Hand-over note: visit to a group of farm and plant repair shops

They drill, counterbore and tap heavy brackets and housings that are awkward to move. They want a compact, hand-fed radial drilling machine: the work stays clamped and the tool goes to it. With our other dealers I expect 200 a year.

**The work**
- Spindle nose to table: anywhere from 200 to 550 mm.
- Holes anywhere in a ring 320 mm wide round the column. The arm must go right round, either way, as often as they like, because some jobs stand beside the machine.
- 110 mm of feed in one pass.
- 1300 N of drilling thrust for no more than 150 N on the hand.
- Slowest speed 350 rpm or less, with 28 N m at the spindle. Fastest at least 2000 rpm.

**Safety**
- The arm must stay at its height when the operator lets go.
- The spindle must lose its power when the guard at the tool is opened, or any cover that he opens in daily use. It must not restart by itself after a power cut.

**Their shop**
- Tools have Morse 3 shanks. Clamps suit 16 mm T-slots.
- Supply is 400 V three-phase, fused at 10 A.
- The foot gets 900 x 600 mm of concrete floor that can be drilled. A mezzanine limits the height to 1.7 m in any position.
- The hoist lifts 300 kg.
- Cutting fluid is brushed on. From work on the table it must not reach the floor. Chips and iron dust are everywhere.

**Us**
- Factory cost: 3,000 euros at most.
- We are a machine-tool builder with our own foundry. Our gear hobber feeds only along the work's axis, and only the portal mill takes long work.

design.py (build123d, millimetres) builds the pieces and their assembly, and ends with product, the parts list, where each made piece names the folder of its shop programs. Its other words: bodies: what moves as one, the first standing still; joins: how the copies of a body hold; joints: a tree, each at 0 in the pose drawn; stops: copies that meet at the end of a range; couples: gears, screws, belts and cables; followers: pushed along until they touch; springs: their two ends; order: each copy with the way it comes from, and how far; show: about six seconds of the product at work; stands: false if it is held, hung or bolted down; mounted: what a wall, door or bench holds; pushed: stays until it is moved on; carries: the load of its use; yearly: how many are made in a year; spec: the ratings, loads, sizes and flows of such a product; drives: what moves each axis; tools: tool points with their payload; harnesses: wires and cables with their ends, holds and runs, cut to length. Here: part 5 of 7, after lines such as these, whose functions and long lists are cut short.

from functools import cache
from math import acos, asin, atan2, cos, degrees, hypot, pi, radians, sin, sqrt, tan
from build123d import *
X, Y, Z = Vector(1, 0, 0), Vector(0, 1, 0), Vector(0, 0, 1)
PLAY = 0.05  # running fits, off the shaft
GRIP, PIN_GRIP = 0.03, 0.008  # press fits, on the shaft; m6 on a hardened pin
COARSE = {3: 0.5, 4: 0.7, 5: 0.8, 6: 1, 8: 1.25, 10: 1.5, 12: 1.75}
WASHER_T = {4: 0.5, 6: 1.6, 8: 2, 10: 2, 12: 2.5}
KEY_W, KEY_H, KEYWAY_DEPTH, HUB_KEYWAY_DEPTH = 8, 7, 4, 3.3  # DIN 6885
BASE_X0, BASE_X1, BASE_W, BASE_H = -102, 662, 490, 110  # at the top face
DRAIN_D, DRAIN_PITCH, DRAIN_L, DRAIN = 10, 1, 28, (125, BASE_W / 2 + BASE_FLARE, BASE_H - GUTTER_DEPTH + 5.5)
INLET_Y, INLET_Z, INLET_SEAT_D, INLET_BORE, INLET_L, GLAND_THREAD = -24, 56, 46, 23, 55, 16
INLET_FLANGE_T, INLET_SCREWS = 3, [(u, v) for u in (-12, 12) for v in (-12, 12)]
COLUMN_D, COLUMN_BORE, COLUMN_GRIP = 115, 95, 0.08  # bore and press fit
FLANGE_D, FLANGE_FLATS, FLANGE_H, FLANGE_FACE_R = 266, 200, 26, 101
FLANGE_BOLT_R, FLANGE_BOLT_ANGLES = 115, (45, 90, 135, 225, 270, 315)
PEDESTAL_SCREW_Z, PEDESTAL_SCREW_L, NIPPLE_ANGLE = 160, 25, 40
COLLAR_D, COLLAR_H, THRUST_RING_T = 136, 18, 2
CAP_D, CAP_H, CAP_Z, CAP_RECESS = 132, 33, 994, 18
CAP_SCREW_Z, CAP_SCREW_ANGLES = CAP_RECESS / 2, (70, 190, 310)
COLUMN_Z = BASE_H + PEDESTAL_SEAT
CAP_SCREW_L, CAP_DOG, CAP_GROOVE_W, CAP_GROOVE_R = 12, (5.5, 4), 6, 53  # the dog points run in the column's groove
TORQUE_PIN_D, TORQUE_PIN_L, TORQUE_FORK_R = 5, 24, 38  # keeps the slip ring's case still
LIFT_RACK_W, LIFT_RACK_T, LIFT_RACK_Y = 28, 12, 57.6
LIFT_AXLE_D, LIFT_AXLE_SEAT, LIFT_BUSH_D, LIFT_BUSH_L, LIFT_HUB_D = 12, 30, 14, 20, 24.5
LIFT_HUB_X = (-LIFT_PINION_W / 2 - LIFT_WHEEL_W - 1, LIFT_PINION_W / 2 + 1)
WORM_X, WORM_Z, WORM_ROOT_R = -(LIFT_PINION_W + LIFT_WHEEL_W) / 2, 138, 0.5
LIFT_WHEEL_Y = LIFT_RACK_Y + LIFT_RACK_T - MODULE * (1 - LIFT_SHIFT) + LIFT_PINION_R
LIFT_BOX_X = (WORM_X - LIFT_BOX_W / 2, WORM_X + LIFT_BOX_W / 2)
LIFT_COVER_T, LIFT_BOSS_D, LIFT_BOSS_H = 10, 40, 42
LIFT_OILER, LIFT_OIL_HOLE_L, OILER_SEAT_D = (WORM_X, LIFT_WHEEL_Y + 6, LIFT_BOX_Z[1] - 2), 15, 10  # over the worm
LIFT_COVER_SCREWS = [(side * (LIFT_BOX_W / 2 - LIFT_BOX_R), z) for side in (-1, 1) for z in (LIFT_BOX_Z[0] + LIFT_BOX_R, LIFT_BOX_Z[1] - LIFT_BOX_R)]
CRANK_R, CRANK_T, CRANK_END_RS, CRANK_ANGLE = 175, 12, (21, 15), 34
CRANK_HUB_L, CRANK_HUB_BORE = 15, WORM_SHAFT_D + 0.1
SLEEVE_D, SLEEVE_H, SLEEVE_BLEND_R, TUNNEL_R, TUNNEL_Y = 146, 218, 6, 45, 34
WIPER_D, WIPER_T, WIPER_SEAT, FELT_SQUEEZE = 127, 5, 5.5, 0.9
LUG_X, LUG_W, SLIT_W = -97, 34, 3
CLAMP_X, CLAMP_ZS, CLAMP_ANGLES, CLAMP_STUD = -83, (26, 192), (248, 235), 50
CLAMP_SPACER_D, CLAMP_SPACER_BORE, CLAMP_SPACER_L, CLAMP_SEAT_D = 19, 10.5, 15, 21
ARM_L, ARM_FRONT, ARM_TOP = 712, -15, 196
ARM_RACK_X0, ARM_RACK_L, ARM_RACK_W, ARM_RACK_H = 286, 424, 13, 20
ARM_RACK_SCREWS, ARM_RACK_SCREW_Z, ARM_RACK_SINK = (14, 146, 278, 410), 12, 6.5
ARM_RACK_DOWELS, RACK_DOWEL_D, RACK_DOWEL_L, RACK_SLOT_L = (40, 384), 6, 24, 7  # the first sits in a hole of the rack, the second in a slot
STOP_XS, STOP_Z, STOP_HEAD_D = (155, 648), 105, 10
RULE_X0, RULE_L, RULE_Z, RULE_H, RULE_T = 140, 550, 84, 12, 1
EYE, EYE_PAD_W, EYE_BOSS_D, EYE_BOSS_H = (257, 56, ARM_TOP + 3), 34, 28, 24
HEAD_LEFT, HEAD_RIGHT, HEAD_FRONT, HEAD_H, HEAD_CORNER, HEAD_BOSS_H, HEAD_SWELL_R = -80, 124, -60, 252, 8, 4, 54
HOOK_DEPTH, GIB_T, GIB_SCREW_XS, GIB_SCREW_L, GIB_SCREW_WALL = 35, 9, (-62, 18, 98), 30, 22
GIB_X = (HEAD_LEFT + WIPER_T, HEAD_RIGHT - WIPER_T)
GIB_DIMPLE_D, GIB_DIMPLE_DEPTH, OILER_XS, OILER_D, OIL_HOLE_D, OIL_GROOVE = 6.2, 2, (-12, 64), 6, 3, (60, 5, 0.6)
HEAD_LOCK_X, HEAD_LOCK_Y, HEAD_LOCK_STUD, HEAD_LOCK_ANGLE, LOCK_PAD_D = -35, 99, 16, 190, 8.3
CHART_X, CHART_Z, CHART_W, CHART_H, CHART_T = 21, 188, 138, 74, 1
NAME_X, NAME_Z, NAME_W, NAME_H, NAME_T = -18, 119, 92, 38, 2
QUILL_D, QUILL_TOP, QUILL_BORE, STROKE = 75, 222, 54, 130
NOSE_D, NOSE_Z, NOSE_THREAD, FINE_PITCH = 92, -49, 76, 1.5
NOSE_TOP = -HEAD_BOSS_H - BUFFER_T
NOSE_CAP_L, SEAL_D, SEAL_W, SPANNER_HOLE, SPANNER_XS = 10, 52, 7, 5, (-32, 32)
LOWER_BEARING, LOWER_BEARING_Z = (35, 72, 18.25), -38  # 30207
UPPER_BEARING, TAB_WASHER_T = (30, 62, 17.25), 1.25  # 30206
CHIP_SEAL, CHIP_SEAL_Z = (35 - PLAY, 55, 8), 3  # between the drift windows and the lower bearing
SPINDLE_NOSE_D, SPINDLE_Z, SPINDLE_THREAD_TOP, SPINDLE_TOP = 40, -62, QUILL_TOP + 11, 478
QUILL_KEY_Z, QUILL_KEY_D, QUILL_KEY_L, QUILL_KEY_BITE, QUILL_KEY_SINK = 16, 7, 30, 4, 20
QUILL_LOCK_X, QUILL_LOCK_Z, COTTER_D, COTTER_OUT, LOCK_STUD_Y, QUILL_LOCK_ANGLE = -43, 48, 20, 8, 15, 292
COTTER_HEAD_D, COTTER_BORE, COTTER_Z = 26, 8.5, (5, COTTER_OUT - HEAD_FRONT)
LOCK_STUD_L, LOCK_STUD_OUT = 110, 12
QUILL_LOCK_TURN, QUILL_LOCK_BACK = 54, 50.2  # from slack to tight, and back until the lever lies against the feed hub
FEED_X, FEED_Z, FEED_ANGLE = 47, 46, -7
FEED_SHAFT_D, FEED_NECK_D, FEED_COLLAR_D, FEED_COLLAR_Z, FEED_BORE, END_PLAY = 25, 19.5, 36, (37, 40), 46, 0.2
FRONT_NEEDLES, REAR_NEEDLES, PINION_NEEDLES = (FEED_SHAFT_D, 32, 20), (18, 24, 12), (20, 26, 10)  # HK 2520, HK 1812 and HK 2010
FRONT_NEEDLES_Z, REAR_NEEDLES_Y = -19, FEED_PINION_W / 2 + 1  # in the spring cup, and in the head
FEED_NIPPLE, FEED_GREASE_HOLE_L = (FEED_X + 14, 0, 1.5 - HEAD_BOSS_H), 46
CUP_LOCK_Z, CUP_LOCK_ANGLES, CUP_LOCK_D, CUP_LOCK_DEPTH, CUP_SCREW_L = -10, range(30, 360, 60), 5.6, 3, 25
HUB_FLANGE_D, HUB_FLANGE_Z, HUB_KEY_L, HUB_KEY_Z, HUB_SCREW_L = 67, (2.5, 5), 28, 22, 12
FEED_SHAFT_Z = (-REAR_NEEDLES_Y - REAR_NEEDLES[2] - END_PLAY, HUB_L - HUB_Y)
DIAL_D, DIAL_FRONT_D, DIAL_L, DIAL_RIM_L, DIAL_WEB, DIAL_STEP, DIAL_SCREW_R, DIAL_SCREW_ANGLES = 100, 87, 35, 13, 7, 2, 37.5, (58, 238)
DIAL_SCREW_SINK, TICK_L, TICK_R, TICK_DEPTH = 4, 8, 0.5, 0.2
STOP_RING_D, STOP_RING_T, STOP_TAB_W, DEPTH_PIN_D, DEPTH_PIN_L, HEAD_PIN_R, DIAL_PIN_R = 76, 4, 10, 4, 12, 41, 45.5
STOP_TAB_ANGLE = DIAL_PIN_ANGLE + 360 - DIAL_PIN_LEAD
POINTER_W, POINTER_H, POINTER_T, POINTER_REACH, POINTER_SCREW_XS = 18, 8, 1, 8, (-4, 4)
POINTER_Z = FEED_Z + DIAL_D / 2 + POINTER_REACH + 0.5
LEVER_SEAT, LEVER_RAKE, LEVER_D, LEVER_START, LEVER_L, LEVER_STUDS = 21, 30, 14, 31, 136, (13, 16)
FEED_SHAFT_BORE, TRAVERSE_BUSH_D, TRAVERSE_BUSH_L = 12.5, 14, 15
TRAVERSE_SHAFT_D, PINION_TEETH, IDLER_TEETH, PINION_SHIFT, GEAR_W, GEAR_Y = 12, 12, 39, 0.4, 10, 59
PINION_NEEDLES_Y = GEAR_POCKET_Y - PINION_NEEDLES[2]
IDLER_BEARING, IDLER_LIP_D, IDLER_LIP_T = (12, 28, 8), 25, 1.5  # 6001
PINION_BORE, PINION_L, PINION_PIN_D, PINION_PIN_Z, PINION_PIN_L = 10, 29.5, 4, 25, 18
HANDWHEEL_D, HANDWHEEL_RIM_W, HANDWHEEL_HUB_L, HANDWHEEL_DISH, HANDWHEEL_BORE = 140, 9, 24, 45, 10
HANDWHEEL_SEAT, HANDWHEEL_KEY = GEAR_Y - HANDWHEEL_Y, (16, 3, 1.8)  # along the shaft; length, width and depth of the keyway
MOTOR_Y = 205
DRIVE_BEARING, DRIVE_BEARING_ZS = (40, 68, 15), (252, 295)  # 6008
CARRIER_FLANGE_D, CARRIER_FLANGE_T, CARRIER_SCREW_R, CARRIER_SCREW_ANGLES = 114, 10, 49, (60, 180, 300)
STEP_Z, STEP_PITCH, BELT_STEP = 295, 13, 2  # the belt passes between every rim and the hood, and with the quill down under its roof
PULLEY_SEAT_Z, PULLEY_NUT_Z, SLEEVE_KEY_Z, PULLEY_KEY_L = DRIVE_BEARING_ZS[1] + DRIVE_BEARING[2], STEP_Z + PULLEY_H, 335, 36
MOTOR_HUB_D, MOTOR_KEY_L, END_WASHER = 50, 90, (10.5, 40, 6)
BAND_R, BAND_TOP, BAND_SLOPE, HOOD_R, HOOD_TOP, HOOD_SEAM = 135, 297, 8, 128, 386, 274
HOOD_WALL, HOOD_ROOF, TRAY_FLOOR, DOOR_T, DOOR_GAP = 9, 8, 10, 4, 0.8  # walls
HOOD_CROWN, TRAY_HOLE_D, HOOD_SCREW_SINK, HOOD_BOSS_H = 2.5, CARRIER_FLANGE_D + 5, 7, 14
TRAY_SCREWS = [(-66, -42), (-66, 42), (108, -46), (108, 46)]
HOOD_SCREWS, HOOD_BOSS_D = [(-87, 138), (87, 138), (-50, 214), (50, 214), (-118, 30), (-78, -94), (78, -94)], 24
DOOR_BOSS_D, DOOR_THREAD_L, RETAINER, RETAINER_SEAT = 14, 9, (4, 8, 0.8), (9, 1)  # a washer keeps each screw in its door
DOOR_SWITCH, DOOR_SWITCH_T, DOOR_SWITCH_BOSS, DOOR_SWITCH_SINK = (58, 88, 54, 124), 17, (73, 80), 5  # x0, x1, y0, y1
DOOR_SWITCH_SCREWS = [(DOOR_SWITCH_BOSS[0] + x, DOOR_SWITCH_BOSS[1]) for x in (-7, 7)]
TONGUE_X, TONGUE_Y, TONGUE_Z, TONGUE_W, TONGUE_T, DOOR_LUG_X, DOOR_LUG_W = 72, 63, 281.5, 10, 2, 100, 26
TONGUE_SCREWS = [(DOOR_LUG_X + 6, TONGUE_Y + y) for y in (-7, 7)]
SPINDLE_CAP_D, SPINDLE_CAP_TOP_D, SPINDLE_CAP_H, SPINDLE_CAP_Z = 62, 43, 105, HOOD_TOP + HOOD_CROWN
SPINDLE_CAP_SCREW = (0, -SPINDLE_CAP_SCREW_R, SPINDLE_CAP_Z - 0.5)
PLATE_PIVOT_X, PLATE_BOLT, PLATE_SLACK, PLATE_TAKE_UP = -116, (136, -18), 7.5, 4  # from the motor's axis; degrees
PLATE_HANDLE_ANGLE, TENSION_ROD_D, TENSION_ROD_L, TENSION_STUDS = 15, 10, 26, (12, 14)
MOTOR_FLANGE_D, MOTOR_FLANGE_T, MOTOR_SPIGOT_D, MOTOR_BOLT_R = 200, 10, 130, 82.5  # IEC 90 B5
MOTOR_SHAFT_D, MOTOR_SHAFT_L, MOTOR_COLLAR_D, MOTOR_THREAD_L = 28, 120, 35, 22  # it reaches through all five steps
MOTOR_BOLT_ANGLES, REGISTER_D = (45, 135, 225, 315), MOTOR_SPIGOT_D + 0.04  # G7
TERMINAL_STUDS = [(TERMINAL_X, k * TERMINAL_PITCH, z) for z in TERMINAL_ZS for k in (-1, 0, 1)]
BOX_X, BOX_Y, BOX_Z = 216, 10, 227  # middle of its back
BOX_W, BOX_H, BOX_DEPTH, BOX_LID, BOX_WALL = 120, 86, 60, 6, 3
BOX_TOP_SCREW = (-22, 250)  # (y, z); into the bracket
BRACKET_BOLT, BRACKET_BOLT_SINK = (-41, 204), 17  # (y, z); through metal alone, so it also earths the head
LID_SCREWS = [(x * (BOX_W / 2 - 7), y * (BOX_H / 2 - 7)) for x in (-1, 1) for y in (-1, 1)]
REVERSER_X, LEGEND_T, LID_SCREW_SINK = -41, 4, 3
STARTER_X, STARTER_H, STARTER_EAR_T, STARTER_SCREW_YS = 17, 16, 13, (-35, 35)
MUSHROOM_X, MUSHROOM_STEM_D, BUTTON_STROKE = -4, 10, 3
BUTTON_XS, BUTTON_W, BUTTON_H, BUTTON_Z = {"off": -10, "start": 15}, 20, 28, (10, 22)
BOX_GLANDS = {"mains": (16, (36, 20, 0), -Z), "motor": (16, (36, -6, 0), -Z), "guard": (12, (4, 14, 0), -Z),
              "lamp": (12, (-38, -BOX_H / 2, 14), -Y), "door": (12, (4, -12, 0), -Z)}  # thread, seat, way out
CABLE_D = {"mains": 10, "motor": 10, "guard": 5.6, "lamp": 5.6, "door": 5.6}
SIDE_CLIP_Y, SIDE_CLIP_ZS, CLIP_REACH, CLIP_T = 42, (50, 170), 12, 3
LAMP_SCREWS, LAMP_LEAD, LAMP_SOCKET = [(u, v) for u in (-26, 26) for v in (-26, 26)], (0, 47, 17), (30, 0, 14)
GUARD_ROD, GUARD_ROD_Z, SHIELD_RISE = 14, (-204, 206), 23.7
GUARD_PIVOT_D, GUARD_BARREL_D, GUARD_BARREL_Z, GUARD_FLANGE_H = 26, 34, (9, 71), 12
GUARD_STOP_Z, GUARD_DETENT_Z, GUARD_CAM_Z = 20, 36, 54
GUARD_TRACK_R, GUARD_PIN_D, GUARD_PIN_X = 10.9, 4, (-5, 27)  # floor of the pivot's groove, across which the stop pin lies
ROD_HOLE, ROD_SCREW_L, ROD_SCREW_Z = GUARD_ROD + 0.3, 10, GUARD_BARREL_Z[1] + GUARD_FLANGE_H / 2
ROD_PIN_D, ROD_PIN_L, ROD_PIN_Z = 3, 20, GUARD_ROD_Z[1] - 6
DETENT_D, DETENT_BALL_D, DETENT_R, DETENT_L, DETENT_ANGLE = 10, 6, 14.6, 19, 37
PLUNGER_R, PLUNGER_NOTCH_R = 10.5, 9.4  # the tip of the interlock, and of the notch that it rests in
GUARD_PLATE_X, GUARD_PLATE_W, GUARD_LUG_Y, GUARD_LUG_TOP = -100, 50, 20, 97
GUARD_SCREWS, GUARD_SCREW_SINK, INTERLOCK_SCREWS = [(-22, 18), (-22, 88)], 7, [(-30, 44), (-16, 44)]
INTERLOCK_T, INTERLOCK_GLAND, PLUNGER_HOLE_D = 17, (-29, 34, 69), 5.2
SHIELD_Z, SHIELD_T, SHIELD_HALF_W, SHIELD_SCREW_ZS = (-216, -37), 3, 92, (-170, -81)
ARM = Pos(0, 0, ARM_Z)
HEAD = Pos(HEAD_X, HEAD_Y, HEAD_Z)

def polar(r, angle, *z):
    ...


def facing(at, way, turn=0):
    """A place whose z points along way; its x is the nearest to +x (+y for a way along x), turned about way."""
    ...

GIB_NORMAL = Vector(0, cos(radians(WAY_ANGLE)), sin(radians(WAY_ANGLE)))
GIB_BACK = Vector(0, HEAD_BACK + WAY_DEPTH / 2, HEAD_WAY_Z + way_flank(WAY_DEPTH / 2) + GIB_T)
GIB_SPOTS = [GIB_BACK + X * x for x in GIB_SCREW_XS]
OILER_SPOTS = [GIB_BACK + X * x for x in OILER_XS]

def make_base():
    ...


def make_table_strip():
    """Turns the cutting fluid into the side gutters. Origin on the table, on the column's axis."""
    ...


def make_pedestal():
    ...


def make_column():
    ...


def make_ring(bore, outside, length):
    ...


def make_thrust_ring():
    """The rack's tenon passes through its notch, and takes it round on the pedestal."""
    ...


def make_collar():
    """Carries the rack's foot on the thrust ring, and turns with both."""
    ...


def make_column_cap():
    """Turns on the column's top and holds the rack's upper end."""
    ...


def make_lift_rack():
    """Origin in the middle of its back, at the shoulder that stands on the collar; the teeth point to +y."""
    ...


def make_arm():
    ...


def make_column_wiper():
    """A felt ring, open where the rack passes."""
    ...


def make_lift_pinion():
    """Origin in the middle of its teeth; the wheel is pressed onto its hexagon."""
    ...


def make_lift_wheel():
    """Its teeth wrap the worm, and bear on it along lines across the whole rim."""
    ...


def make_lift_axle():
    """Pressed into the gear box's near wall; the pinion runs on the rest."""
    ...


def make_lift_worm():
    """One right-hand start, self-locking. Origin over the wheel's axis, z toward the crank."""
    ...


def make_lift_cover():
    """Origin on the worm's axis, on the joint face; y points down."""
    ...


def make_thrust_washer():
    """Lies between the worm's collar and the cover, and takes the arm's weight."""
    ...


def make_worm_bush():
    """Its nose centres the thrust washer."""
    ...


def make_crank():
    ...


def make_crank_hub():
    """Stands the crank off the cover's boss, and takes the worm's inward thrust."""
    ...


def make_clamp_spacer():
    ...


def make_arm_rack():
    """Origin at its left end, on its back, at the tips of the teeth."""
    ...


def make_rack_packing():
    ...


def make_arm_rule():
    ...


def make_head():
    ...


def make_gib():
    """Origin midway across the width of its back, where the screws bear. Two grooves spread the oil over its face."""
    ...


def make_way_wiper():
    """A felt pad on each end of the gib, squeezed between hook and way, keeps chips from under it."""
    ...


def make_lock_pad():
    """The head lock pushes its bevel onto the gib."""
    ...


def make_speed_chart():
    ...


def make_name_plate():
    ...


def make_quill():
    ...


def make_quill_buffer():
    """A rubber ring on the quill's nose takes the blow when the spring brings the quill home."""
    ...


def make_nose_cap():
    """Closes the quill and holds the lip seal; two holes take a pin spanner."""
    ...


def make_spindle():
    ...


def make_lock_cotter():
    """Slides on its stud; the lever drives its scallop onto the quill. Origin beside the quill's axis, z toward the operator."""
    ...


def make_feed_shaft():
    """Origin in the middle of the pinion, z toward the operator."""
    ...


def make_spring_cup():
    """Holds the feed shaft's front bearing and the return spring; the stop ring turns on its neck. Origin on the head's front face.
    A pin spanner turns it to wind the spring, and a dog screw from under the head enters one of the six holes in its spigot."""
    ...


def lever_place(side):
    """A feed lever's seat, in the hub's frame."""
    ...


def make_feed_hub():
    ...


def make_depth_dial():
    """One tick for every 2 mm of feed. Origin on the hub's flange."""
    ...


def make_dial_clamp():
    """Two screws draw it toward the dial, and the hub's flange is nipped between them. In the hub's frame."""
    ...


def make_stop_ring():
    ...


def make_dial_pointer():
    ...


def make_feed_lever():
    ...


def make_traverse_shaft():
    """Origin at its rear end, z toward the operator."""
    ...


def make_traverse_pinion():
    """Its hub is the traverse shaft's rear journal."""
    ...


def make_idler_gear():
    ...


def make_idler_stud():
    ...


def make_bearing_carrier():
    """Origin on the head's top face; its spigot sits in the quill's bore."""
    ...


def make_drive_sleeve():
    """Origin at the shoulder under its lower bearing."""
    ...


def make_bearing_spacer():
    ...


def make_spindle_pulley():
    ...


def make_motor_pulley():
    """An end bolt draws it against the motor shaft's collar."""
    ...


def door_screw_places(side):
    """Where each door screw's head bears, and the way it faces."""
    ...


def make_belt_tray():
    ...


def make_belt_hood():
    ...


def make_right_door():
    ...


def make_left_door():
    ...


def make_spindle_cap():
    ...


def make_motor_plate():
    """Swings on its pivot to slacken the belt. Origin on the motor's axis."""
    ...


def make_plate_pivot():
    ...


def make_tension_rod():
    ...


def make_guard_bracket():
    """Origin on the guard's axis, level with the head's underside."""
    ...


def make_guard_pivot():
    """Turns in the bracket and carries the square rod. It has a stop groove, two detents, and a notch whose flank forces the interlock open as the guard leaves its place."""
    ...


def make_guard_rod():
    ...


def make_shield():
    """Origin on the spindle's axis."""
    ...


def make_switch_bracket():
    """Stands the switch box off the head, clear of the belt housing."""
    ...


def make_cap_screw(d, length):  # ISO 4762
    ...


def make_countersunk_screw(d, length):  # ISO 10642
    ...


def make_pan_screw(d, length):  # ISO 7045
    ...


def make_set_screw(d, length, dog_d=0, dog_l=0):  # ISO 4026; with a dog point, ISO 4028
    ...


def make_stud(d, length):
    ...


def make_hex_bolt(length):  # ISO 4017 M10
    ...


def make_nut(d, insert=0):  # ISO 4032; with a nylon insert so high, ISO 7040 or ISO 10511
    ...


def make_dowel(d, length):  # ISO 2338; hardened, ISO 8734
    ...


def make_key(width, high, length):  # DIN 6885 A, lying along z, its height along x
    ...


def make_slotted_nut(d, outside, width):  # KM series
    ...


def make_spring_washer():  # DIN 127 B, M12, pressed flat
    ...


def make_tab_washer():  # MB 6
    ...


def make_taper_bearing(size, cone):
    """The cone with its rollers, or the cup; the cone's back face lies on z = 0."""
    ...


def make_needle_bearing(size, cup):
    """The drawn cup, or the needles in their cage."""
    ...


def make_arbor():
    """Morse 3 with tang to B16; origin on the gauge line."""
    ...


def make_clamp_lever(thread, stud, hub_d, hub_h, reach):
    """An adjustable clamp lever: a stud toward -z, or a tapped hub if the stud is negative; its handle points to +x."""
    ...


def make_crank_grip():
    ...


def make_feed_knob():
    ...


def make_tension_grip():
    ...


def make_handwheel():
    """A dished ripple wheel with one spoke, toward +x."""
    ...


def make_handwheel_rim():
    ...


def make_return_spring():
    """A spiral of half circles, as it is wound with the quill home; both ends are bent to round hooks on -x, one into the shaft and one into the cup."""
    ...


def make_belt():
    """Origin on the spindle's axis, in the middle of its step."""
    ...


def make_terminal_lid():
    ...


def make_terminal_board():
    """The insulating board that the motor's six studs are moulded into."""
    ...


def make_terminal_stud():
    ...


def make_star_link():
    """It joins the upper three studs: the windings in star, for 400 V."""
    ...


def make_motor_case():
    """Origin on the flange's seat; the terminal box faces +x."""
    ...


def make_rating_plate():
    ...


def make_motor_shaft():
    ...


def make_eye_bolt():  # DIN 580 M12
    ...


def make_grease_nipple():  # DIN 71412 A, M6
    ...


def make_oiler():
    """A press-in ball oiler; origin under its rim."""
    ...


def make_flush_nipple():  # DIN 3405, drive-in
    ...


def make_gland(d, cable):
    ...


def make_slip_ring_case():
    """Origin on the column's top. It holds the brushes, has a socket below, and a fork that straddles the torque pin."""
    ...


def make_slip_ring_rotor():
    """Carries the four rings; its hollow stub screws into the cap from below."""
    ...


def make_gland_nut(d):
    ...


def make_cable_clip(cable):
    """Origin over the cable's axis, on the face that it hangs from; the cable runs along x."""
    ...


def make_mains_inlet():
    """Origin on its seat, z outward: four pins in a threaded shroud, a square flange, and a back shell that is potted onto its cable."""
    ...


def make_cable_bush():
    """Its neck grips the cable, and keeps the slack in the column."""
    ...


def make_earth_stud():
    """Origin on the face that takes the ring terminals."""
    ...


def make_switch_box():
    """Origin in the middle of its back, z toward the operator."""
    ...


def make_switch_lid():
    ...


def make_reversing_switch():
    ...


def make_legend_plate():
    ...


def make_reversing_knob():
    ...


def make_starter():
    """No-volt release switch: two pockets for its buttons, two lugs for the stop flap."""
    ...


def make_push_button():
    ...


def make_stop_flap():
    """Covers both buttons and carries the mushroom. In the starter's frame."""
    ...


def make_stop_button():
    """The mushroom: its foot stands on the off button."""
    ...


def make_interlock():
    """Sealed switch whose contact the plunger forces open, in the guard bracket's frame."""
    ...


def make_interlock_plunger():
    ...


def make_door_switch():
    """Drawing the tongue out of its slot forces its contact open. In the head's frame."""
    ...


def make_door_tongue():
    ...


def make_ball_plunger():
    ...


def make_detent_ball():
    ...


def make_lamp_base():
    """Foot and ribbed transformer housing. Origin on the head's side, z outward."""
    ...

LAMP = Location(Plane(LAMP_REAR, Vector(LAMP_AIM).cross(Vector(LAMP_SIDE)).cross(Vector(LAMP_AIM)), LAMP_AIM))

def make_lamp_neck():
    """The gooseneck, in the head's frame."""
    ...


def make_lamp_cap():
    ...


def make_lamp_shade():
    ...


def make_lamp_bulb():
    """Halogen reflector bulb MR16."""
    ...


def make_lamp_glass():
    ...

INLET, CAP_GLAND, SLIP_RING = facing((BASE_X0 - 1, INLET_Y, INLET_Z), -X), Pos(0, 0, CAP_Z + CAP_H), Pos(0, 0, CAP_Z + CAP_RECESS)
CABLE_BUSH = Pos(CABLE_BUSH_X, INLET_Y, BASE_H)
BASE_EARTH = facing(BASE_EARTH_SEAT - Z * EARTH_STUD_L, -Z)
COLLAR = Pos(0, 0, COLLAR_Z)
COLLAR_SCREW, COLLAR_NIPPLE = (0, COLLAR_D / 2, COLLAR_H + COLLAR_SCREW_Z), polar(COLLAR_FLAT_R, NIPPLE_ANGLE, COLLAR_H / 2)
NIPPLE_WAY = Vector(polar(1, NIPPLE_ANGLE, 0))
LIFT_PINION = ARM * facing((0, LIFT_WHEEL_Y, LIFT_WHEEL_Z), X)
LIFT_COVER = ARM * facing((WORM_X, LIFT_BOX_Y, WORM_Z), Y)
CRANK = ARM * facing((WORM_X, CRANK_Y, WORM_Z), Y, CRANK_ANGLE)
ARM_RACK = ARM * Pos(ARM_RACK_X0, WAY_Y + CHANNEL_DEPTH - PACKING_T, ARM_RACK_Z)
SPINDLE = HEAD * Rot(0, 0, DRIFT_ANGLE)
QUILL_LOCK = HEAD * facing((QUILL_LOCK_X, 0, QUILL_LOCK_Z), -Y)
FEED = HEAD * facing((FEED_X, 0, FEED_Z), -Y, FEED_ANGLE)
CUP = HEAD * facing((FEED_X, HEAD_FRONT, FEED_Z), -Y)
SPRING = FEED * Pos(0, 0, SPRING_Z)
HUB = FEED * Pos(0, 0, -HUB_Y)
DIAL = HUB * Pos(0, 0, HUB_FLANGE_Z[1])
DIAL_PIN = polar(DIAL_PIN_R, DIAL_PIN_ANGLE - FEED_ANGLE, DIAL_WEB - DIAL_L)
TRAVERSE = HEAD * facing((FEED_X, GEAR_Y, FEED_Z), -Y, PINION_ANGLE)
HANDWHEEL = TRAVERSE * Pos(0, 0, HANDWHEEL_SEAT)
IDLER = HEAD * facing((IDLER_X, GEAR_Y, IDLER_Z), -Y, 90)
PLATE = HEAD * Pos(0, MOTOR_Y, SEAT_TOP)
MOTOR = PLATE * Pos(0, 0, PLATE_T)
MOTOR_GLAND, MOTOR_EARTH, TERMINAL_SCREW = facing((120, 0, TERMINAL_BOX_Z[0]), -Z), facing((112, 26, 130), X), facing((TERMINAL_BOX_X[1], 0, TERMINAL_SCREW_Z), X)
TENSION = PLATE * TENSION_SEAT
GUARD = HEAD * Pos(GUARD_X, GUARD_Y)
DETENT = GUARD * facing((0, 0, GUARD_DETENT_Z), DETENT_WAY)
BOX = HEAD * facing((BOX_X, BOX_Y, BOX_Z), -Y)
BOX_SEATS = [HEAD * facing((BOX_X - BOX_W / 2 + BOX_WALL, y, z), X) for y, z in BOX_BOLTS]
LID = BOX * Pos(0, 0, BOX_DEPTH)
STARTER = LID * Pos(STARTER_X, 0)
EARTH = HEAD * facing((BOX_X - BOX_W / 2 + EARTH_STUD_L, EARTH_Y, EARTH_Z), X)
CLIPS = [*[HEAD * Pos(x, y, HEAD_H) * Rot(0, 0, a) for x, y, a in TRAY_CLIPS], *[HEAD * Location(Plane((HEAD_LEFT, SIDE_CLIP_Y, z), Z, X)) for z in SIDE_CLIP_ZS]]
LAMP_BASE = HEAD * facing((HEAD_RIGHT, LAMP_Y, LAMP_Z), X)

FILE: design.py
if __name__ == "__main__":
    washer_12, washer_10, washer_6 = make_ring(13, 24, WASHER_T[12]), make_ring(10.5, 20, WASHER_T[10]), make_ring(6.4, 12, WASHER_T[6])
    lock_washer, column_wiper, way_wiper = make_ring(4.3, 8, WASHER_T[4]), make_column_wiper(), make_way_wiper()
    inner_ring, outer_ring = make_ring(DRIVE_BEARING[0], 49, DRIVE_BEARING[2]), make_ring(49.1, *DRIVE_BEARING[1:])
    clamp_spacer, feed_lever, feed_knob = make_clamp_spacer(), make_feed_lever(), make_feed_knob()

    retainer, pinion_bush = make_ring(*RETAINER), make_ring(LIFT_AXLE_D, LIFT_BUSH_D + GRIP, LIFT_BUSH_L)
    assembly = Compound(children=[
        Location() * make_base(),  # Base-1
        Pos(0, 0, BASE_H) * make_table_strip(),  # Table strip-1
        Pos(0, 0, BASE_H) * make_pedestal(),  # Pedestal-1
        *[Pos(polar(FLANGE_BOLT_R, a, BASE_H + FLANGE_H)) * washer_12 for a in FLANGE_BOLT_ANGLES],  # Pedestal washer
        *[Pos(polar(FLANGE_BOLT_R, a, BASE_H + FLANGE_H + WASHER_T[12])) * make_spring_washer() for a in FLANGE_BOLT_ANGLES],  # Pedestal lock washer
        *[Pos(polar(FLANGE_BOLT_R, a, BASE_H + FLANGE_H + 2 * WASHER_T[12])) * make_cap_screw(12, 50) for a in FLANGE_BOLT_ANGLES],  # Pedestal screw
        Pos(0, 0, COLUMN_Z) * make_column(),  # Column-1
        facing(polar((COLUMN_D + COLUMN_GRIP) / 2 + PEDESTAL_SCREW_L, NIPPLE_ANGLE, BASE_H + PEDESTAL_SCREW_Z), NIPPLE_WAY) * make_set_screw(10, PEDESTAL_SCREW_L),  # Column set screw-1
        COLLAR * Pos(0, 0, -THRUST_RING_T) * make_thrust_ring(),  # Thrust ring-1
        COLLAR * make_collar(),  # Collar-1
        COLLAR * facing(COLLAR_NIPPLE, NIPPLE_WAY) * make_grease_nipple(),  # Grease nipple-1
        COLLAR * Pos(0, LIFT_RACK_Y, COLLAR_H) * make_lift_rack(),  # Lift rack-1
        COLLAR * facing(COLLAR_SCREW, Y) * make_countersunk_screw(4, 10),  # Collar screw-1
        Pos(0, 0, CAP_Z) * make_column_cap(),  # Column cap-1
        *[facing(polar(CAP_GROOVE_R + 0.8 + CAP_SCREW_L, a, CAP_Z + CAP_SCREW_Z), polar(1, a, 0)) * make_set_screw(8, CAP_SCREW_L, *CAP_DOG) for a in CAP_SCREW_ANGLES],  # Column cap screw
        facing((CAP_GROOVE_R - 0.2, 0, CAP_Z + CAP_SCREW_Z), -X) * make_dowel(TORQUE_PIN_D, TORQUE_PIN_L),  # Torque pin-1
        SLIP_RING * make_slip_ring_case(),  # Slip ring case-1
        SLIP_RING * make_slip_ring_rotor(),  # Slip ring rotor-1
        INLET * make_mains_inlet(),  # Mains inlet-1
        *[INLET * Pos(u, v, INLET_FLANGE_T) * make_pan_screw(3, 10) for u, v in INLET_SCREWS],  # Inlet screw
        CABLE_BUSH * make_cable_bush(),  # Cable bush-1
        CAP_GLAND * make_gland(GLAND_THREAD, CABLE_D["mains"]),  # Column gland-1
        facing((DRAIN[0], BASE_W / 2, DRAIN[2]), Y) * make_set_screw(DRAIN_D, 8),  # Drain plug-1

        ARM * make_arm(),  # Arm-1
        *[ARM * Pos(0, 0, z) * column_wiper for z in (WIPER_SEAT - WIPER_T, SLEEVE_H - WIPER_SEAT)],  # Column wiper
        *[ARM * facing((CLAMP_X, -LUG_W / 2, z), -Y) * clamp_spacer for z in CLAMP_ZS],  # Clamp spacer
        *[ARM * facing((CLAMP_X, -LUG_W / 2 - CLAMP_SPACER_L, z), -Y, a) * make_clamp_lever(10, CLAMP_STUD, 22, 40, 92) for z, a in zip(CLAMP_ZS, CLAMP_ANGLES)],  # Sleeve lever
        LIFT_PINION * make_lift_pinion(),  # Lift pinion-1
        LIFT_PINION * Pos(0, 0, WORM_X) * make_lift_wheel(),  # Lift wheel-1
        *[LIFT_PINION * Pos(0, 0, x) * pinion_bush for x in (LIFT_HUB_X[0], LIFT_HUB_X[1] - LIFT_BUSH_L)],  # Wheel bush
        LIFT_PINION * Pos(0, 0, LIFT_BOX_X[0]) * make_lift_axle(),  # Lift axle-1
        ARM * facing((WORM_X, LIFT_WHEEL_Y, WORM_Z), Y, -90) * make_lift_worm(),  # Lift worm-1
        LIFT_COVER * make_lift_cover(),  # Lift cover-1
        LIFT_COVER * make_worm_bush(),  # Worm bush-1
        LIFT_COVER * make_thrust_washer(),  # Thrust washer-1
        *[LIFT_COVER * Pos(x, WORM_Z - z, LIFT_COVER_T) * make_countersunk_screw(5, 20) for x, z in LIFT_COVER_SCREWS],  # Lift cover screw
        CRANK * Pos(0, 0, -CRANK_HUB_L) * make_crank_hub(),  # Crank hub-1
        CRANK * make_crank(),  # Crank-1
        CRANK * Pos(CRANK_R, 0, CRANK_T) * make_crank_grip(),  # Crank grip-1
        CRANK * Pos(0, 0, CRANK_T) * make_ring(6.4, 18, WASHER_T[6]),  # Crank washer-1
        CRANK * Pos(0, 0, CRANK_T + WASHER_T[6]) * make_cap_screw(6, 12),  # Crank screw-1
        ARM_RACK * make_rack_packing(),  # Rack packing-1
        ARM_RACK * make_arm_rack(),  # Arm rack-1
        *[ARM_RACK * facing((x, ARM_RACK_SINK - ARM_RACK_W, ARM_RACK_SCREW_Z), -Y) * make_cap_screw(6, 20) for x in ARM_RACK_SCREWS],  # Rack screw
        *[ARM_RACK * facing((x, 1 - ARM_RACK_W, ARM_RACK_SCREW_Z), Y) * make_dowel(RACK_DOWEL_D, RACK_DOWEL_L) for x in ARM_RACK_DOWELS],  # Rack dowel
        *[ARM * facing((x, ARM_FRONT, STOP_Z), -Y) * make_cap_screw(6, 12) for x in STOP_XS],  # Stop screw
        ARM * facing((RULE_X0, ARM_FRONT, RULE_Z), -Y) * make_arm_rule(),  # Arm rule-1
        ARM * Pos(EYE) * make_eye_bolt(),  # Eye bolt-1

        HEAD * make_head(),  # Head-1
        HEAD * facing(GIB_BACK, GIB_NORMAL) * make_gib(),  # Gib-1
        *[HEAD * facing(GIB_BACK + X * x, GIB_NORMAL) * way_wiper for x in (HEAD_LEFT, GIB_X[1])],  # Way wiper
        *[HEAD * facing(spot + GIB_NORMAL * GIB_SCREW_WALL, GIB_NORMAL) * make_oiler() for spot in OILER_SPOTS],  # Oiler
        ARM * Pos(LIFT_OILER) * make_oiler(),  # Oiler-3
        HEAD * facing(FEED_NIPPLE, -Z) * make_flush_nipple(),  # Flush nipple-1
        *[HEAD * facing(spot + GIB_NORMAL * (GIB_SCREW_L - GIB_DIMPLE_DEPTH), GIB_NORMAL) * make_set_screw(6, GIB_SCREW_L) for spot in GIB_SPOTS],  # Gib screw
        *[HEAD * facing(spot + GIB_NORMAL * GIB_SCREW_WALL, GIB_NORMAL) * make_nut(6) for spot in GIB_SPOTS],  # Gib nut
        HEAD * facing(GIB_BACK + X * HEAD_LOCK_X, Y) * make_lock_pad(),  # Lock pad-1
        HEAD * facing((HEAD_LOCK_X, HEAD_LOCK_Y, GIB_BACK.Z), Y, HEAD_LOCK_ANGLE) * make_clamp_lever(10, HEAD_LOCK_STUD, 18, 24, 65),  # Head lock lever-1
        HEAD * facing((CHART_X, HEAD_FRONT, CHART_Z), -Y) * make_speed_chart(),  # Speed chart-1
        HEAD * facing((NAME_X, HEAD_FRONT, NAME_Z), -Y) * make_name_plate(),  # Name plate-1
        QUILL_LOCK * Pos(0, 0, COTTER_Z[1] + LOCK_STUD_OUT) * make_stud(8, LOCK_STUD_L),  # Lock stud-1
        QUILL_LOCK * make_lock_cotter(),  # Lock cotter-1
        QUILL_LOCK * Pos(0, 0, COTTER_Z[1] + COARSE[8] * QUILL_LOCK_TURN / 360) * Rot(0, 0, QUILL_LOCK_ANGLE) * make_clamp_lever(8, -14, 14, 22, 68),  # Quill lock lever-1
        HEAD * facing((QUILL_KEY_BITE - QUILL_D / 2 - QUILL_KEY_L, 0, QUILL_KEY_Z), -X) * make_set_screw(10, QUILL_KEY_L, QUILL_KEY_D, 5),  # Quill key-1

        HEAD * make_quill(),  # Quill-1
        HEAD * Pos(0, 0, NOSE_TOP) * make_quill_buffer(),  # Quill buffer-1
        HEAD * Pos(0, 0, NOSE_Z) * make_nose_cap(),  # Nose cap-1
        HEAD * Pos(0, 0, NOSE_Z + NOSE_CAP_L - SEAL_W) * make_ring(SPINDLE_NOSE_D, SEAL_D, SEAL_W),  # Nose seal-1
        HEAD * Pos(0, 0, CHIP_SEAL_Z) * make_ring(*CHIP_SEAL),  # Chip seal-1
        HEAD * Pos(0, 0, LOWER_BEARING_Z) * make_taper_bearing(LOWER_BEARING, False),  # Lower bearing cup-1
        HEAD * Pos(0, 0, LOWER_BEARING_Z) * make_taper_bearing(LOWER_BEARING, True),  # Lower bearing cone-1
        HEAD * facing((0, 0, QUILL_TOP), -Z) * make_taper_bearing(UPPER_BEARING, False),  # Upper bearing cup-1
        HEAD * facing((0, 0, QUILL_TOP), -Z) * make_taper_bearing(UPPER_BEARING, True),  # Upper bearing cone-1
        SPINDLE * make_spindle(),  # Spindle-1
        SPINDLE * Pos(0, 0, QUILL_TOP) * make_tab_washer(),  # Tab washer-1
        SPINDLE * Pos(0, 0, QUILL_TOP + TAB_WASHER_T) * make_slotted_nut(30, 45, 7),  # Spindle nut-1
        SPINDLE * Pos(0, 0, SPINDLE_Z) * make_arbor(),  # Arbor-1

        FEED * make_feed_shaft(),  # Feed shaft-1
        FEED * facing((0, 0, FEED_SHAFT_Z[1]), -Z) * make_ring(TRAVERSE_SHAFT_D, TRAVERSE_BUSH_D + GRIP, TRAVERSE_BUSH_L),  # Traverse bush-1
        HEAD * facing((FEED_X, REAR_NEEDLES_Y, FEED_Z), Y) * make_needle_bearing(REAR_NEEDLES, True),  # Rear needle cup-1
        HEAD * facing((FEED_X, REAR_NEEDLES_Y, FEED_Z), Y) * make_needle_bearing(REAR_NEEDLES, False),  # Rear needle cage-1
        CUP * Pos(0, 0, FRONT_NEEDLES_Z) * make_needle_bearing(FRONT_NEEDLES, True),  # Front needle cup-1
        CUP * Pos(0, 0, FRONT_NEEDLES_Z) * make_needle_bearing(FRONT_NEEDLES, False),  # Front needle cage-1
        CUP * make_spring_cup(),  # Spring cup-1
        CUP * facing((0, CUP_LOCK_DEPTH - FEED_BORE / 2 - CUP_SCREW_L, CUP_LOCK_Z), -Y) * make_set_screw(8, CUP_SCREW_L, 5.5, 4),  # Spring cup screw-1
        SPRING * make_return_spring(),  # Return spring-1
        HUB * Pos(FEED_SHAFT_D / 2 - KEYWAY_DEPTH, 0, HUB_KEY_Z) * make_key(KEY_W, KEY_H, HUB_KEY_L),  # Hub key-1
        HUB * make_feed_hub(),  # Feed hub-1
        HUB * facing((FEED_SHAFT_D / 2 + KEY_H - KEYWAY_DEPTH + HUB_SCREW_L, 0, HUB_KEY_Z), X) * make_set_screw(6, HUB_SCREW_L),  # Hub set screw-1
        HUB * make_dial_clamp(),  # Dial clamp-1
        DIAL * make_depth_dial(),  # Depth dial-1
        *[place * make_dowel(DEPTH_PIN_D + PIN_GRIP, DEPTH_PIN_L) for place in (CUP * Pos(HEAD_PIN_R, 0, STOP_RING_T - DEPTH_PIN_L), DIAL * Pos(DIAL_PIN))],  # Depth pin
        CUP * Rot(0, 0, STOP_TAB_ANGLE) * make_stop_ring(),  # Stop ring-1
        *[DIAL * Pos(polar(DIAL_SCREW_R, a, DIAL_WEB - DIAL_SCREW_SINK)) * make_cap_screw(4, 8) for a in DIAL_SCREW_ANGLES],  # Dial screw
        HEAD * facing((FEED_X, HEAD_FRONT, POINTER_Z), -Y) * make_dial_pointer(),  # Dial pointer-1
        *[HEAD * facing((FEED_X + x, HEAD_FRONT - POINTER_T, POINTER_Z), -Y) * make_pan_screw(3, 6) for x in POINTER_SCREW_XS],  # Pointer screw
        *[HUB * facing(*lever_place(side)) * feed_lever for side in (1, -1)],  # Feed lever
        *[HUB * facing(*lever_place(side)) * Pos(0, 0, LEVER_L) * feed_knob for side in (1, -1)],  # Feed knob
        TRAVERSE * make_traverse_shaft(),  # Traverse shaft-1
        TRAVERSE * make_traverse_pinion(),  # Traverse pinion-1
        TRAVERSE * facing((-PINION_PIN_L / 2, 0, PINION_PIN_Z), X) * make_dowel(PINION_PIN_D, PINION_PIN_L),  # Pinion pin-1
        IDLER * make_idler_gear(),  # Idler gear-1
        IDLER * make_idler_stud(),  # Idler stud-1
        IDLER * Pos(0, 0, IDLER_LIP_T) * make_ring(17.2, *IDLER_BEARING[1:]),  # Idler bearing outer-1
        IDLER * Pos(0, 0, IDLER_LIP_T) * make_ring(IDLER_BEARING[0], 17.1, IDLER_BEARING[2]),  # Idler bearing inner-1
        HEAD * facing((FEED_X, PINION_NEEDLES_Y, FEED_Z), Y) * make_needle_bearing(PINION_NEEDLES, True),  # Pinion needle cup-1
        HEAD * facing((FEED_X, PINION_NEEDLES_Y, FEED_Z), Y) * make_needle_bearing(PINION_NEEDLES, False),  # Pinion needle cage-1
        HANDWHEEL * Pos(HANDWHEEL_BORE / 2 - HANDWHEEL_KEY[2], 0, HANDWHEEL_HUB_L / 2) * make_key(3, 3, HANDWHEEL_KEY[0]),  # Handwheel key-1
        HANDWHEEL * make_handwheel(),  # Handwheel-1
        HANDWHEEL * make_handwheel_rim(),  # Handwheel rim-1
        HANDWHEEL * Pos(0, 0, HANDWHEEL_HUB_L) * make_ring(8.4, 24, WASHER_T[8]),  # Handwheel washer-1
        HANDWHEEL * Pos(0, 0, HANDWHEEL_HUB_L + WASHER_T[8]) * make_nut(8, 2.4),  # Handwheel nut-1

        HEAD * Pos(0, 0, HEAD_H) * make_bearing_carrier(),  # Bearing carrier-1
        *[HEAD * Pos(polar(CARRIER_SCREW_R, a, HEAD_H + CARRIER_FLANGE_T)) * make_cap_screw(6, 20) for a in CARRIER_SCREW_ANGLES],  # Carrier screw
        *[HEAD * Pos(0, 0, z) * outer_ring for z in DRIVE_BEARING_ZS],  # Drive bearing outer
        *[HEAD * Pos(0, 0, z) * inner_ring for z in DRIVE_BEARING_ZS],  # Drive bearing inner
        SPINDLE * Pos(0, 0, DRIVE_BEARING_ZS[0]) * make_drive_sleeve(),  # Drive sleeve-1
        SPINDLE * Pos(0, 0, DRIVE_BEARING_ZS[0] + DRIVE_BEARING[2]) * make_bearing_spacer(),  # Bearing spacer-1
        SPINDLE * Pos(DRIVE_BEARING[0] / 2 - KEYWAY_DEPTH, 0, SLEEVE_KEY_Z) * make_key(KEY_W, KEY_H, PULLEY_KEY_L),  # Pulley key-1
        SPINDLE * Pos(0, 0, STEP_Z) * make_spindle_pulley(),  # Spindle pulley-1
        SPINDLE * Pos(0, 0, PULLEY_NUT_Z) * make_slotted_nut(40, 58, 9),  # Pulley nut-1
        HEAD * Pos(0, 0, STEP_Z + (BELT_STEP + 0.5) * STEP_PITCH) * make_belt(),  # Belt-1
        HEAD * make_belt_tray(),  # Belt tray-1
        *[HEAD * Pos(x, y, HEAD_H + TRAY_FLOOR) * make_cap_screw(8, 25) for x, y in TRAY_SCREWS],  # Tray screw
        HEAD * make_belt_hood(),  # Belt hood-1
        *[HEAD * facing((x, y, HEAD_H + HOOD_SCREW_SINK), -Z) * make_cap_screw(6, 25) for x, y in HOOD_SCREWS],  # Hood screw
        HEAD * make_right_door(),  # Right door-1
        HEAD * make_left_door(),  # Left door-1
        *[HEAD * facing(*place) * make_pan_screw(4, 12) for side in (1, -1) for place in door_screw_places(side)],  # Door screw
        *[HEAD * facing(*place) * Pos(0, 0, -DOOR_T - RETAINER_SEAT[1]) * retainer for side in (1, -1) for place in door_screw_places(side)],  # Screw retainer
        HEAD * make_door_switch(),  # Door switch-1
        *[HEAD * Pos(x, y, HOOD_SEAM + DOOR_SWITCH_T - DOOR_SWITCH_SINK) * make_pan_screw(4, 20) for x, y in DOOR_SWITCH_SCREWS],  # Door switch screw
        HEAD * make_door_tongue(),  # Door tongue-1
        *[HEAD * Pos(x, y, TONGUE_Z + TONGUE_T) * make_pan_screw(4, 8) for x, y in TONGUE_SCREWS],  # Tongue screw
        HEAD * Pos(0, 0, SPINDLE_CAP_Z) * make_spindle_cap(),  # Spindle cap-1
        HEAD * Pos(SPINDLE_CAP_SCREW) * make_cap_screw(5, 8),  # Spindle cap screw-1
        PLATE * make_motor_plate(),  # Motor plate-1
        PLATE * Pos(PLATE_PIVOT_X, 0) * make_plate_pivot(),  # Plate pivot-1
        MOTOR * Pos(PLATE_BOLT) * washer_10,  # Plate washer-1
        MOTOR * Pos(*PLATE_BOLT, WASHER_T[10]) * make_hex_bolt(40),  # Plate bolt-1
        TENSION * make_tension_rod(),  # Tension rod-1
        TENSION * Pos(0, 0, TENSION_ROD_L) * make_tension_grip(),  # Tension grip-1
        MOTOR * make_motor_case(),  # Motor case-1
        MOTOR * make_motor_shaft(),  # Motor shaft-1
        MOTOR * make_rating_plate(),  # Rating plate-1
        MOTOR * make_terminal_board(),  # Stud insulator-1
        *[MOTOR * facing(at, X) * make_terminal_stud() for at in TERMINAL_STUDS],  # Terminal stud
        MOTOR * make_star_link(),  # Star link-1
        MOTOR * make_terminal_lid(),  # Terminal lid-1
        MOTOR * TERMINAL_SCREW * make_pan_screw(4, 12),  # Terminal lid screw-1
        MOTOR * MOTOR_GLAND * make_gland(20, CABLE_D["motor"]),  # Motor gland-1
        *[MOTOR * Pos(polar(MOTOR_BOLT_R, a, MOTOR_FLANGE_T)) * washer_10 for a in MOTOR_BOLT_ANGLES],  # Motor washer
        *[MOTOR * Pos(polar(MOTOR_BOLT_R, a, MOTOR_FLANGE_T + WASHER_T[10])) * make_hex_bolt(25) for a in MOTOR_BOLT_ANGLES],  # Motor bolt
        MOTOR * Pos(MOTOR_SHAFT_D / 2 - KEYWAY_DEPTH, 0, -MOTOR_SHAFT_L / 2) * make_key(KEY_W, KEY_H, MOTOR_KEY_L),  # Motor key-1
        HEAD * Pos(0, MOTOR_Y, STEP_Z) * make_motor_pulley(),  # Motor pulley-1
        HEAD * facing((0, MOTOR_Y, STEP_Z), -Z) * make_ring(*END_WASHER),  # Pulley washer-1
        HEAD * facing((0, MOTOR_Y, STEP_Z - END_WASHER[2]), -Z) * make_hex_bolt(30),  # Pulley bolt-1

        GUARD * make_guard_bracket(),  # Guard bracket-1
        *[HEAD * facing((GUARD_PLATE_X + GUARD_SCREW_SINK, y, z), -X) * make_cap_screw(6, 25) for y, z in GUARD_SCREWS],  # Guard bracket screw
        GUARD * make_guard_pivot(),  # Guard pivot-1
        GUARD * facing((GUARD_PIN_X[0], GUARD_PIVOT_D / 2, GUARD_STOP_Z), X) * make_dowel(GUARD_PIN_D, GUARD_PIN_X[1] - GUARD_PIN_X[0]),  # Guard stop pin-1
        DETENT * Pos(0, 0, (GUARD_PIVOT_D - PLAY) / 2 + DETENT_L + 0.1) * make_ball_plunger(),  # Guard detent-1
        DETENT * Pos(0, 0, DETENT_R) * make_detent_ball(),  # Detent ball-1
        GUARD * make_guard_rod(),  # Guard rod-1

        GUARD * facing((0, -ROD_PIN_L / 2, ROD_PIN_Z), Y) * make_dowel(ROD_PIN_D, ROD_PIN_L),  # Rod pin-1
        GUARD * facing((-GUARD_ROD / 2 - ROD_SCREW_L, 0, ROD_SCREW_Z), -X) * make_set_screw(6, ROD_SCREW_L),  # Rod set screw-1
        HEAD * make_shield(),  # Shield-1
        *[GUARD * facing((0, -GUARD_ROD / 2 - SHIELD_T, z), -Y) * make_pan_screw(5, 16) for z in SHIELD_SCREW_ZS],  # Shield screw
        GUARD * make_interlock(),  # Interlock-1
        GUARD * facing((0, PLUNGER_R, GUARD_CAM_Z), Y) * make_interlock_plunger(),  # Interlock plunger-1
        *[HEAD * facing((GUARD_PLATE_X - INTERLOCK_T, y, z), -X) * make_pan_screw(4, 25) for y, z in INTERLOCK_SCREWS],  # Interlock screw

        HEAD * make_switch_bracket(),  # Switch bracket-1
        HEAD * facing((BOX_X - BOX_W / 2 - BRACKET_BOLT_SINK, *BRACKET_BOLT), X) * make_cap_screw(6, 25),  # Bracket screw-1
        BOX * make_switch_box(),  # Switch box-1
        *[place * washer_6 for place in BOX_SEATS],  # Box washer
        *[place * Pos(0, 0, WASHER_T[6]) * make_cap_screw(6, 45) for place in BOX_SEATS],  # Box screw
        HEAD * facing((BOX_X - BOX_W / 2 + BOX_WALL, *BOX_TOP_SCREW), X) * make_pan_screw(5, 12),  # Box top screw-1
        *[BOX * facing(*BOX_GLANDS[name][1:]) * make_gland(16, CABLE_D[name]) for name in ("mains", "motor")],  # Large gland
        *[BOX * facing(*BOX_GLANDS[name][1:]) * make_gland(12, CABLE_D[name]) for name in ("guard", "lamp", "door")],  # Small gland
        *[BOX * facing(*BOX_GLANDS[name][1:]) * Pos(0, 0, -BOX_WALL) * make_gland_nut(16) for name in ("mains", "motor")],  # Large gland nut
        *[BOX * facing(*BOX_GLANDS[name][1:]) * Pos(0, 0, -BOX_WALL) * make_gland_nut(12) for name in ("guard", "lamp", "door")],  # Small gland nut
        *[place * make_earth_stud() for place in (EARTH, BASE_EARTH)],  # Earth stud
        *[place * lock_washer for place in (EARTH, BASE_EARTH, MOTOR * MOTOR_EARTH)],  # Earth lock washer
        *[place * Pos(0, 0, WASHER_T[4]) * make_pan_screw(4, 8) for place in (EARTH, BASE_EARTH, MOTOR * MOTOR_EARTH)],  # Earth screw
        *[place * make_cable_clip(CABLE_D["mains"]) for place in CLIPS[:3]],  # Large clip
        *[place * make_cable_clip(CABLE_D["guard"]) for place in CLIPS[3:]],  # Small clip
        *[place * facing((0, CLIP_REACH, -CLIP_T), -Z) * make_pan_screw(4, 10) for place in CLIPS],  # Clip screw
        LID * make_switch_lid(),  # Switch lid-1
        *[LID * Pos(x, y, -LID_SCREW_SINK) * make_pan_screw(4, 12) for x, y in LID_SCREWS],  # Lid screw
        LID * Pos(REVERSER_X, 0) * make_reversing_switch(),  # Reversing switch-1
        LID * Pos(REVERSER_X, 0) * make_legend_plate(),  # Legend plate-1
        LID * Pos(REVERSER_X, 0, LEGEND_T) * make_reversing_knob(),  # Reversing knob-1
        STARTER * make_starter(),  # Starter-1
        STARTER * Pos(BUTTON_XS["start"], 0) * make_push_button(),  # Start button-1
        STARTER * Pos(BUTTON_XS["off"], 0) * make_push_button(),  # Off button-1
        STARTER * make_stop_flap(),  # Stop flap-1
        STARTER * Pos(MUSHROOM_X, 0) * make_stop_button(),  # Stop button-1
        *[LID * Pos(0, y, STARTER_EAR_T) * make_pan_screw(4, 25) for y in STARTER_SCREW_YS],  # Starter screw
        *[LID * facing((0, y, -BOX_LID), -Z) * make_nut(4, 1.8) for y in STARTER_SCREW_YS],  # Starter nut
        LAMP_BASE * make_lamp_base(),  # Lamp base-1
        *[LAMP_BASE * Pos(u, v, 6) * make_cap_screw(5, 16) for u, v in LAMP_SCREWS],  # Lamp screw
        HEAD * make_lamp_neck(),  # Lamp neck-1
        HEAD * LAMP * make_lamp_cap(),  # Lamp cap-1
        HEAD * LAMP * make_lamp_shade(),  # Lamp shade-1
        HEAD * LAMP * make_lamp_bulb(),  # Lamp bulb-1
        HEAD * LAMP * make_lamp_glass(),  # Lamp glass-1
    ])


# ---------------------------------------------------------------- product

def point(place, *at):
    return [round(v, 3) for v in (place * Pos(*at) if at else place).position]


def copies(name, count):
    return [f"{name}-{k + 1}" for k in range(count)]


def firsts(*names):
    return [f"{name}-1" for name in names]


def thread(male, d, z0, z1, pitch=None, place=Location()):
    return {"male": male, "d": d, "pitch": pitch or COARSE[d], "from": point(place, 0, 0, z0), "to": point(place, 0, 0, z1)}


def put(what, way=None, travel=60, **more):
    step = {"put": [what if what[0] == "@" or what[-1].isdigit() else f"{what}-1"] if isinstance(what, str) else what}
    return {**step, **({"from": [round(v, 5) for v in Vector(way)], "travel": travel} if way is not None else {}), **more}


def z_of(place):
    return Plane(place).z_dir


GREY, DARK_GREY, LIGHT_GREY, BLACK, PLASTIC = "#6f7170 paint", "#58595b paint", "#969997 paint", "#1d1e21 paint", "#18181a plastic"
BRIGHT, BLACKENED, FELT, MOTOR_BLACK = "steel", "blackened steel", "dark grey felt", "#23262b paint"
IRON, C45, ALLOY, FREE_CUTTING, MILD = "cast iron", "steel C45", "alloy steel 42CrMo4", "free-cutting steel 11SMnPb30", "mild steel S235"
CASE_STEEL = "case-hardening steel 16MnCr5"

MADE = {
    "Base": (IRON, DARK_GREY), "Pedestal": (IRON, GREY), "Column": (C45, "chrome"), "Thrust ring": ("phosphor bronze", "bronze"), "Collar": (C45, BRIGHT),
    "Lift rack": (ALLOY, BRIGHT), "Column cap": (IRON, "#323335 paint"),
    "Arm": ("cast iron GJL-300", GREY), "Clamp spacer": (FREE_CUTTING, BLACKENED), "Lift wheel": ("bronze CuAl10", "bronze"), "Lift axle": (C45, BRIGHT), "Lift worm": (ALLOY, BRIGHT),
    "Lift cover": (IRON, GREY), "Worm bush": ("bronze CuSn12", "bronze"), "Crank": (MILD, GREY), "Rack packing": (MILD, BLACKENED), "Arm rack": (C45, BRIGHT),
    "Arm rule": ("aluminium 5052-H32", "aluminium"), "Column wiper": ("felt", FELT), "Way wiper": ("felt", FELT),
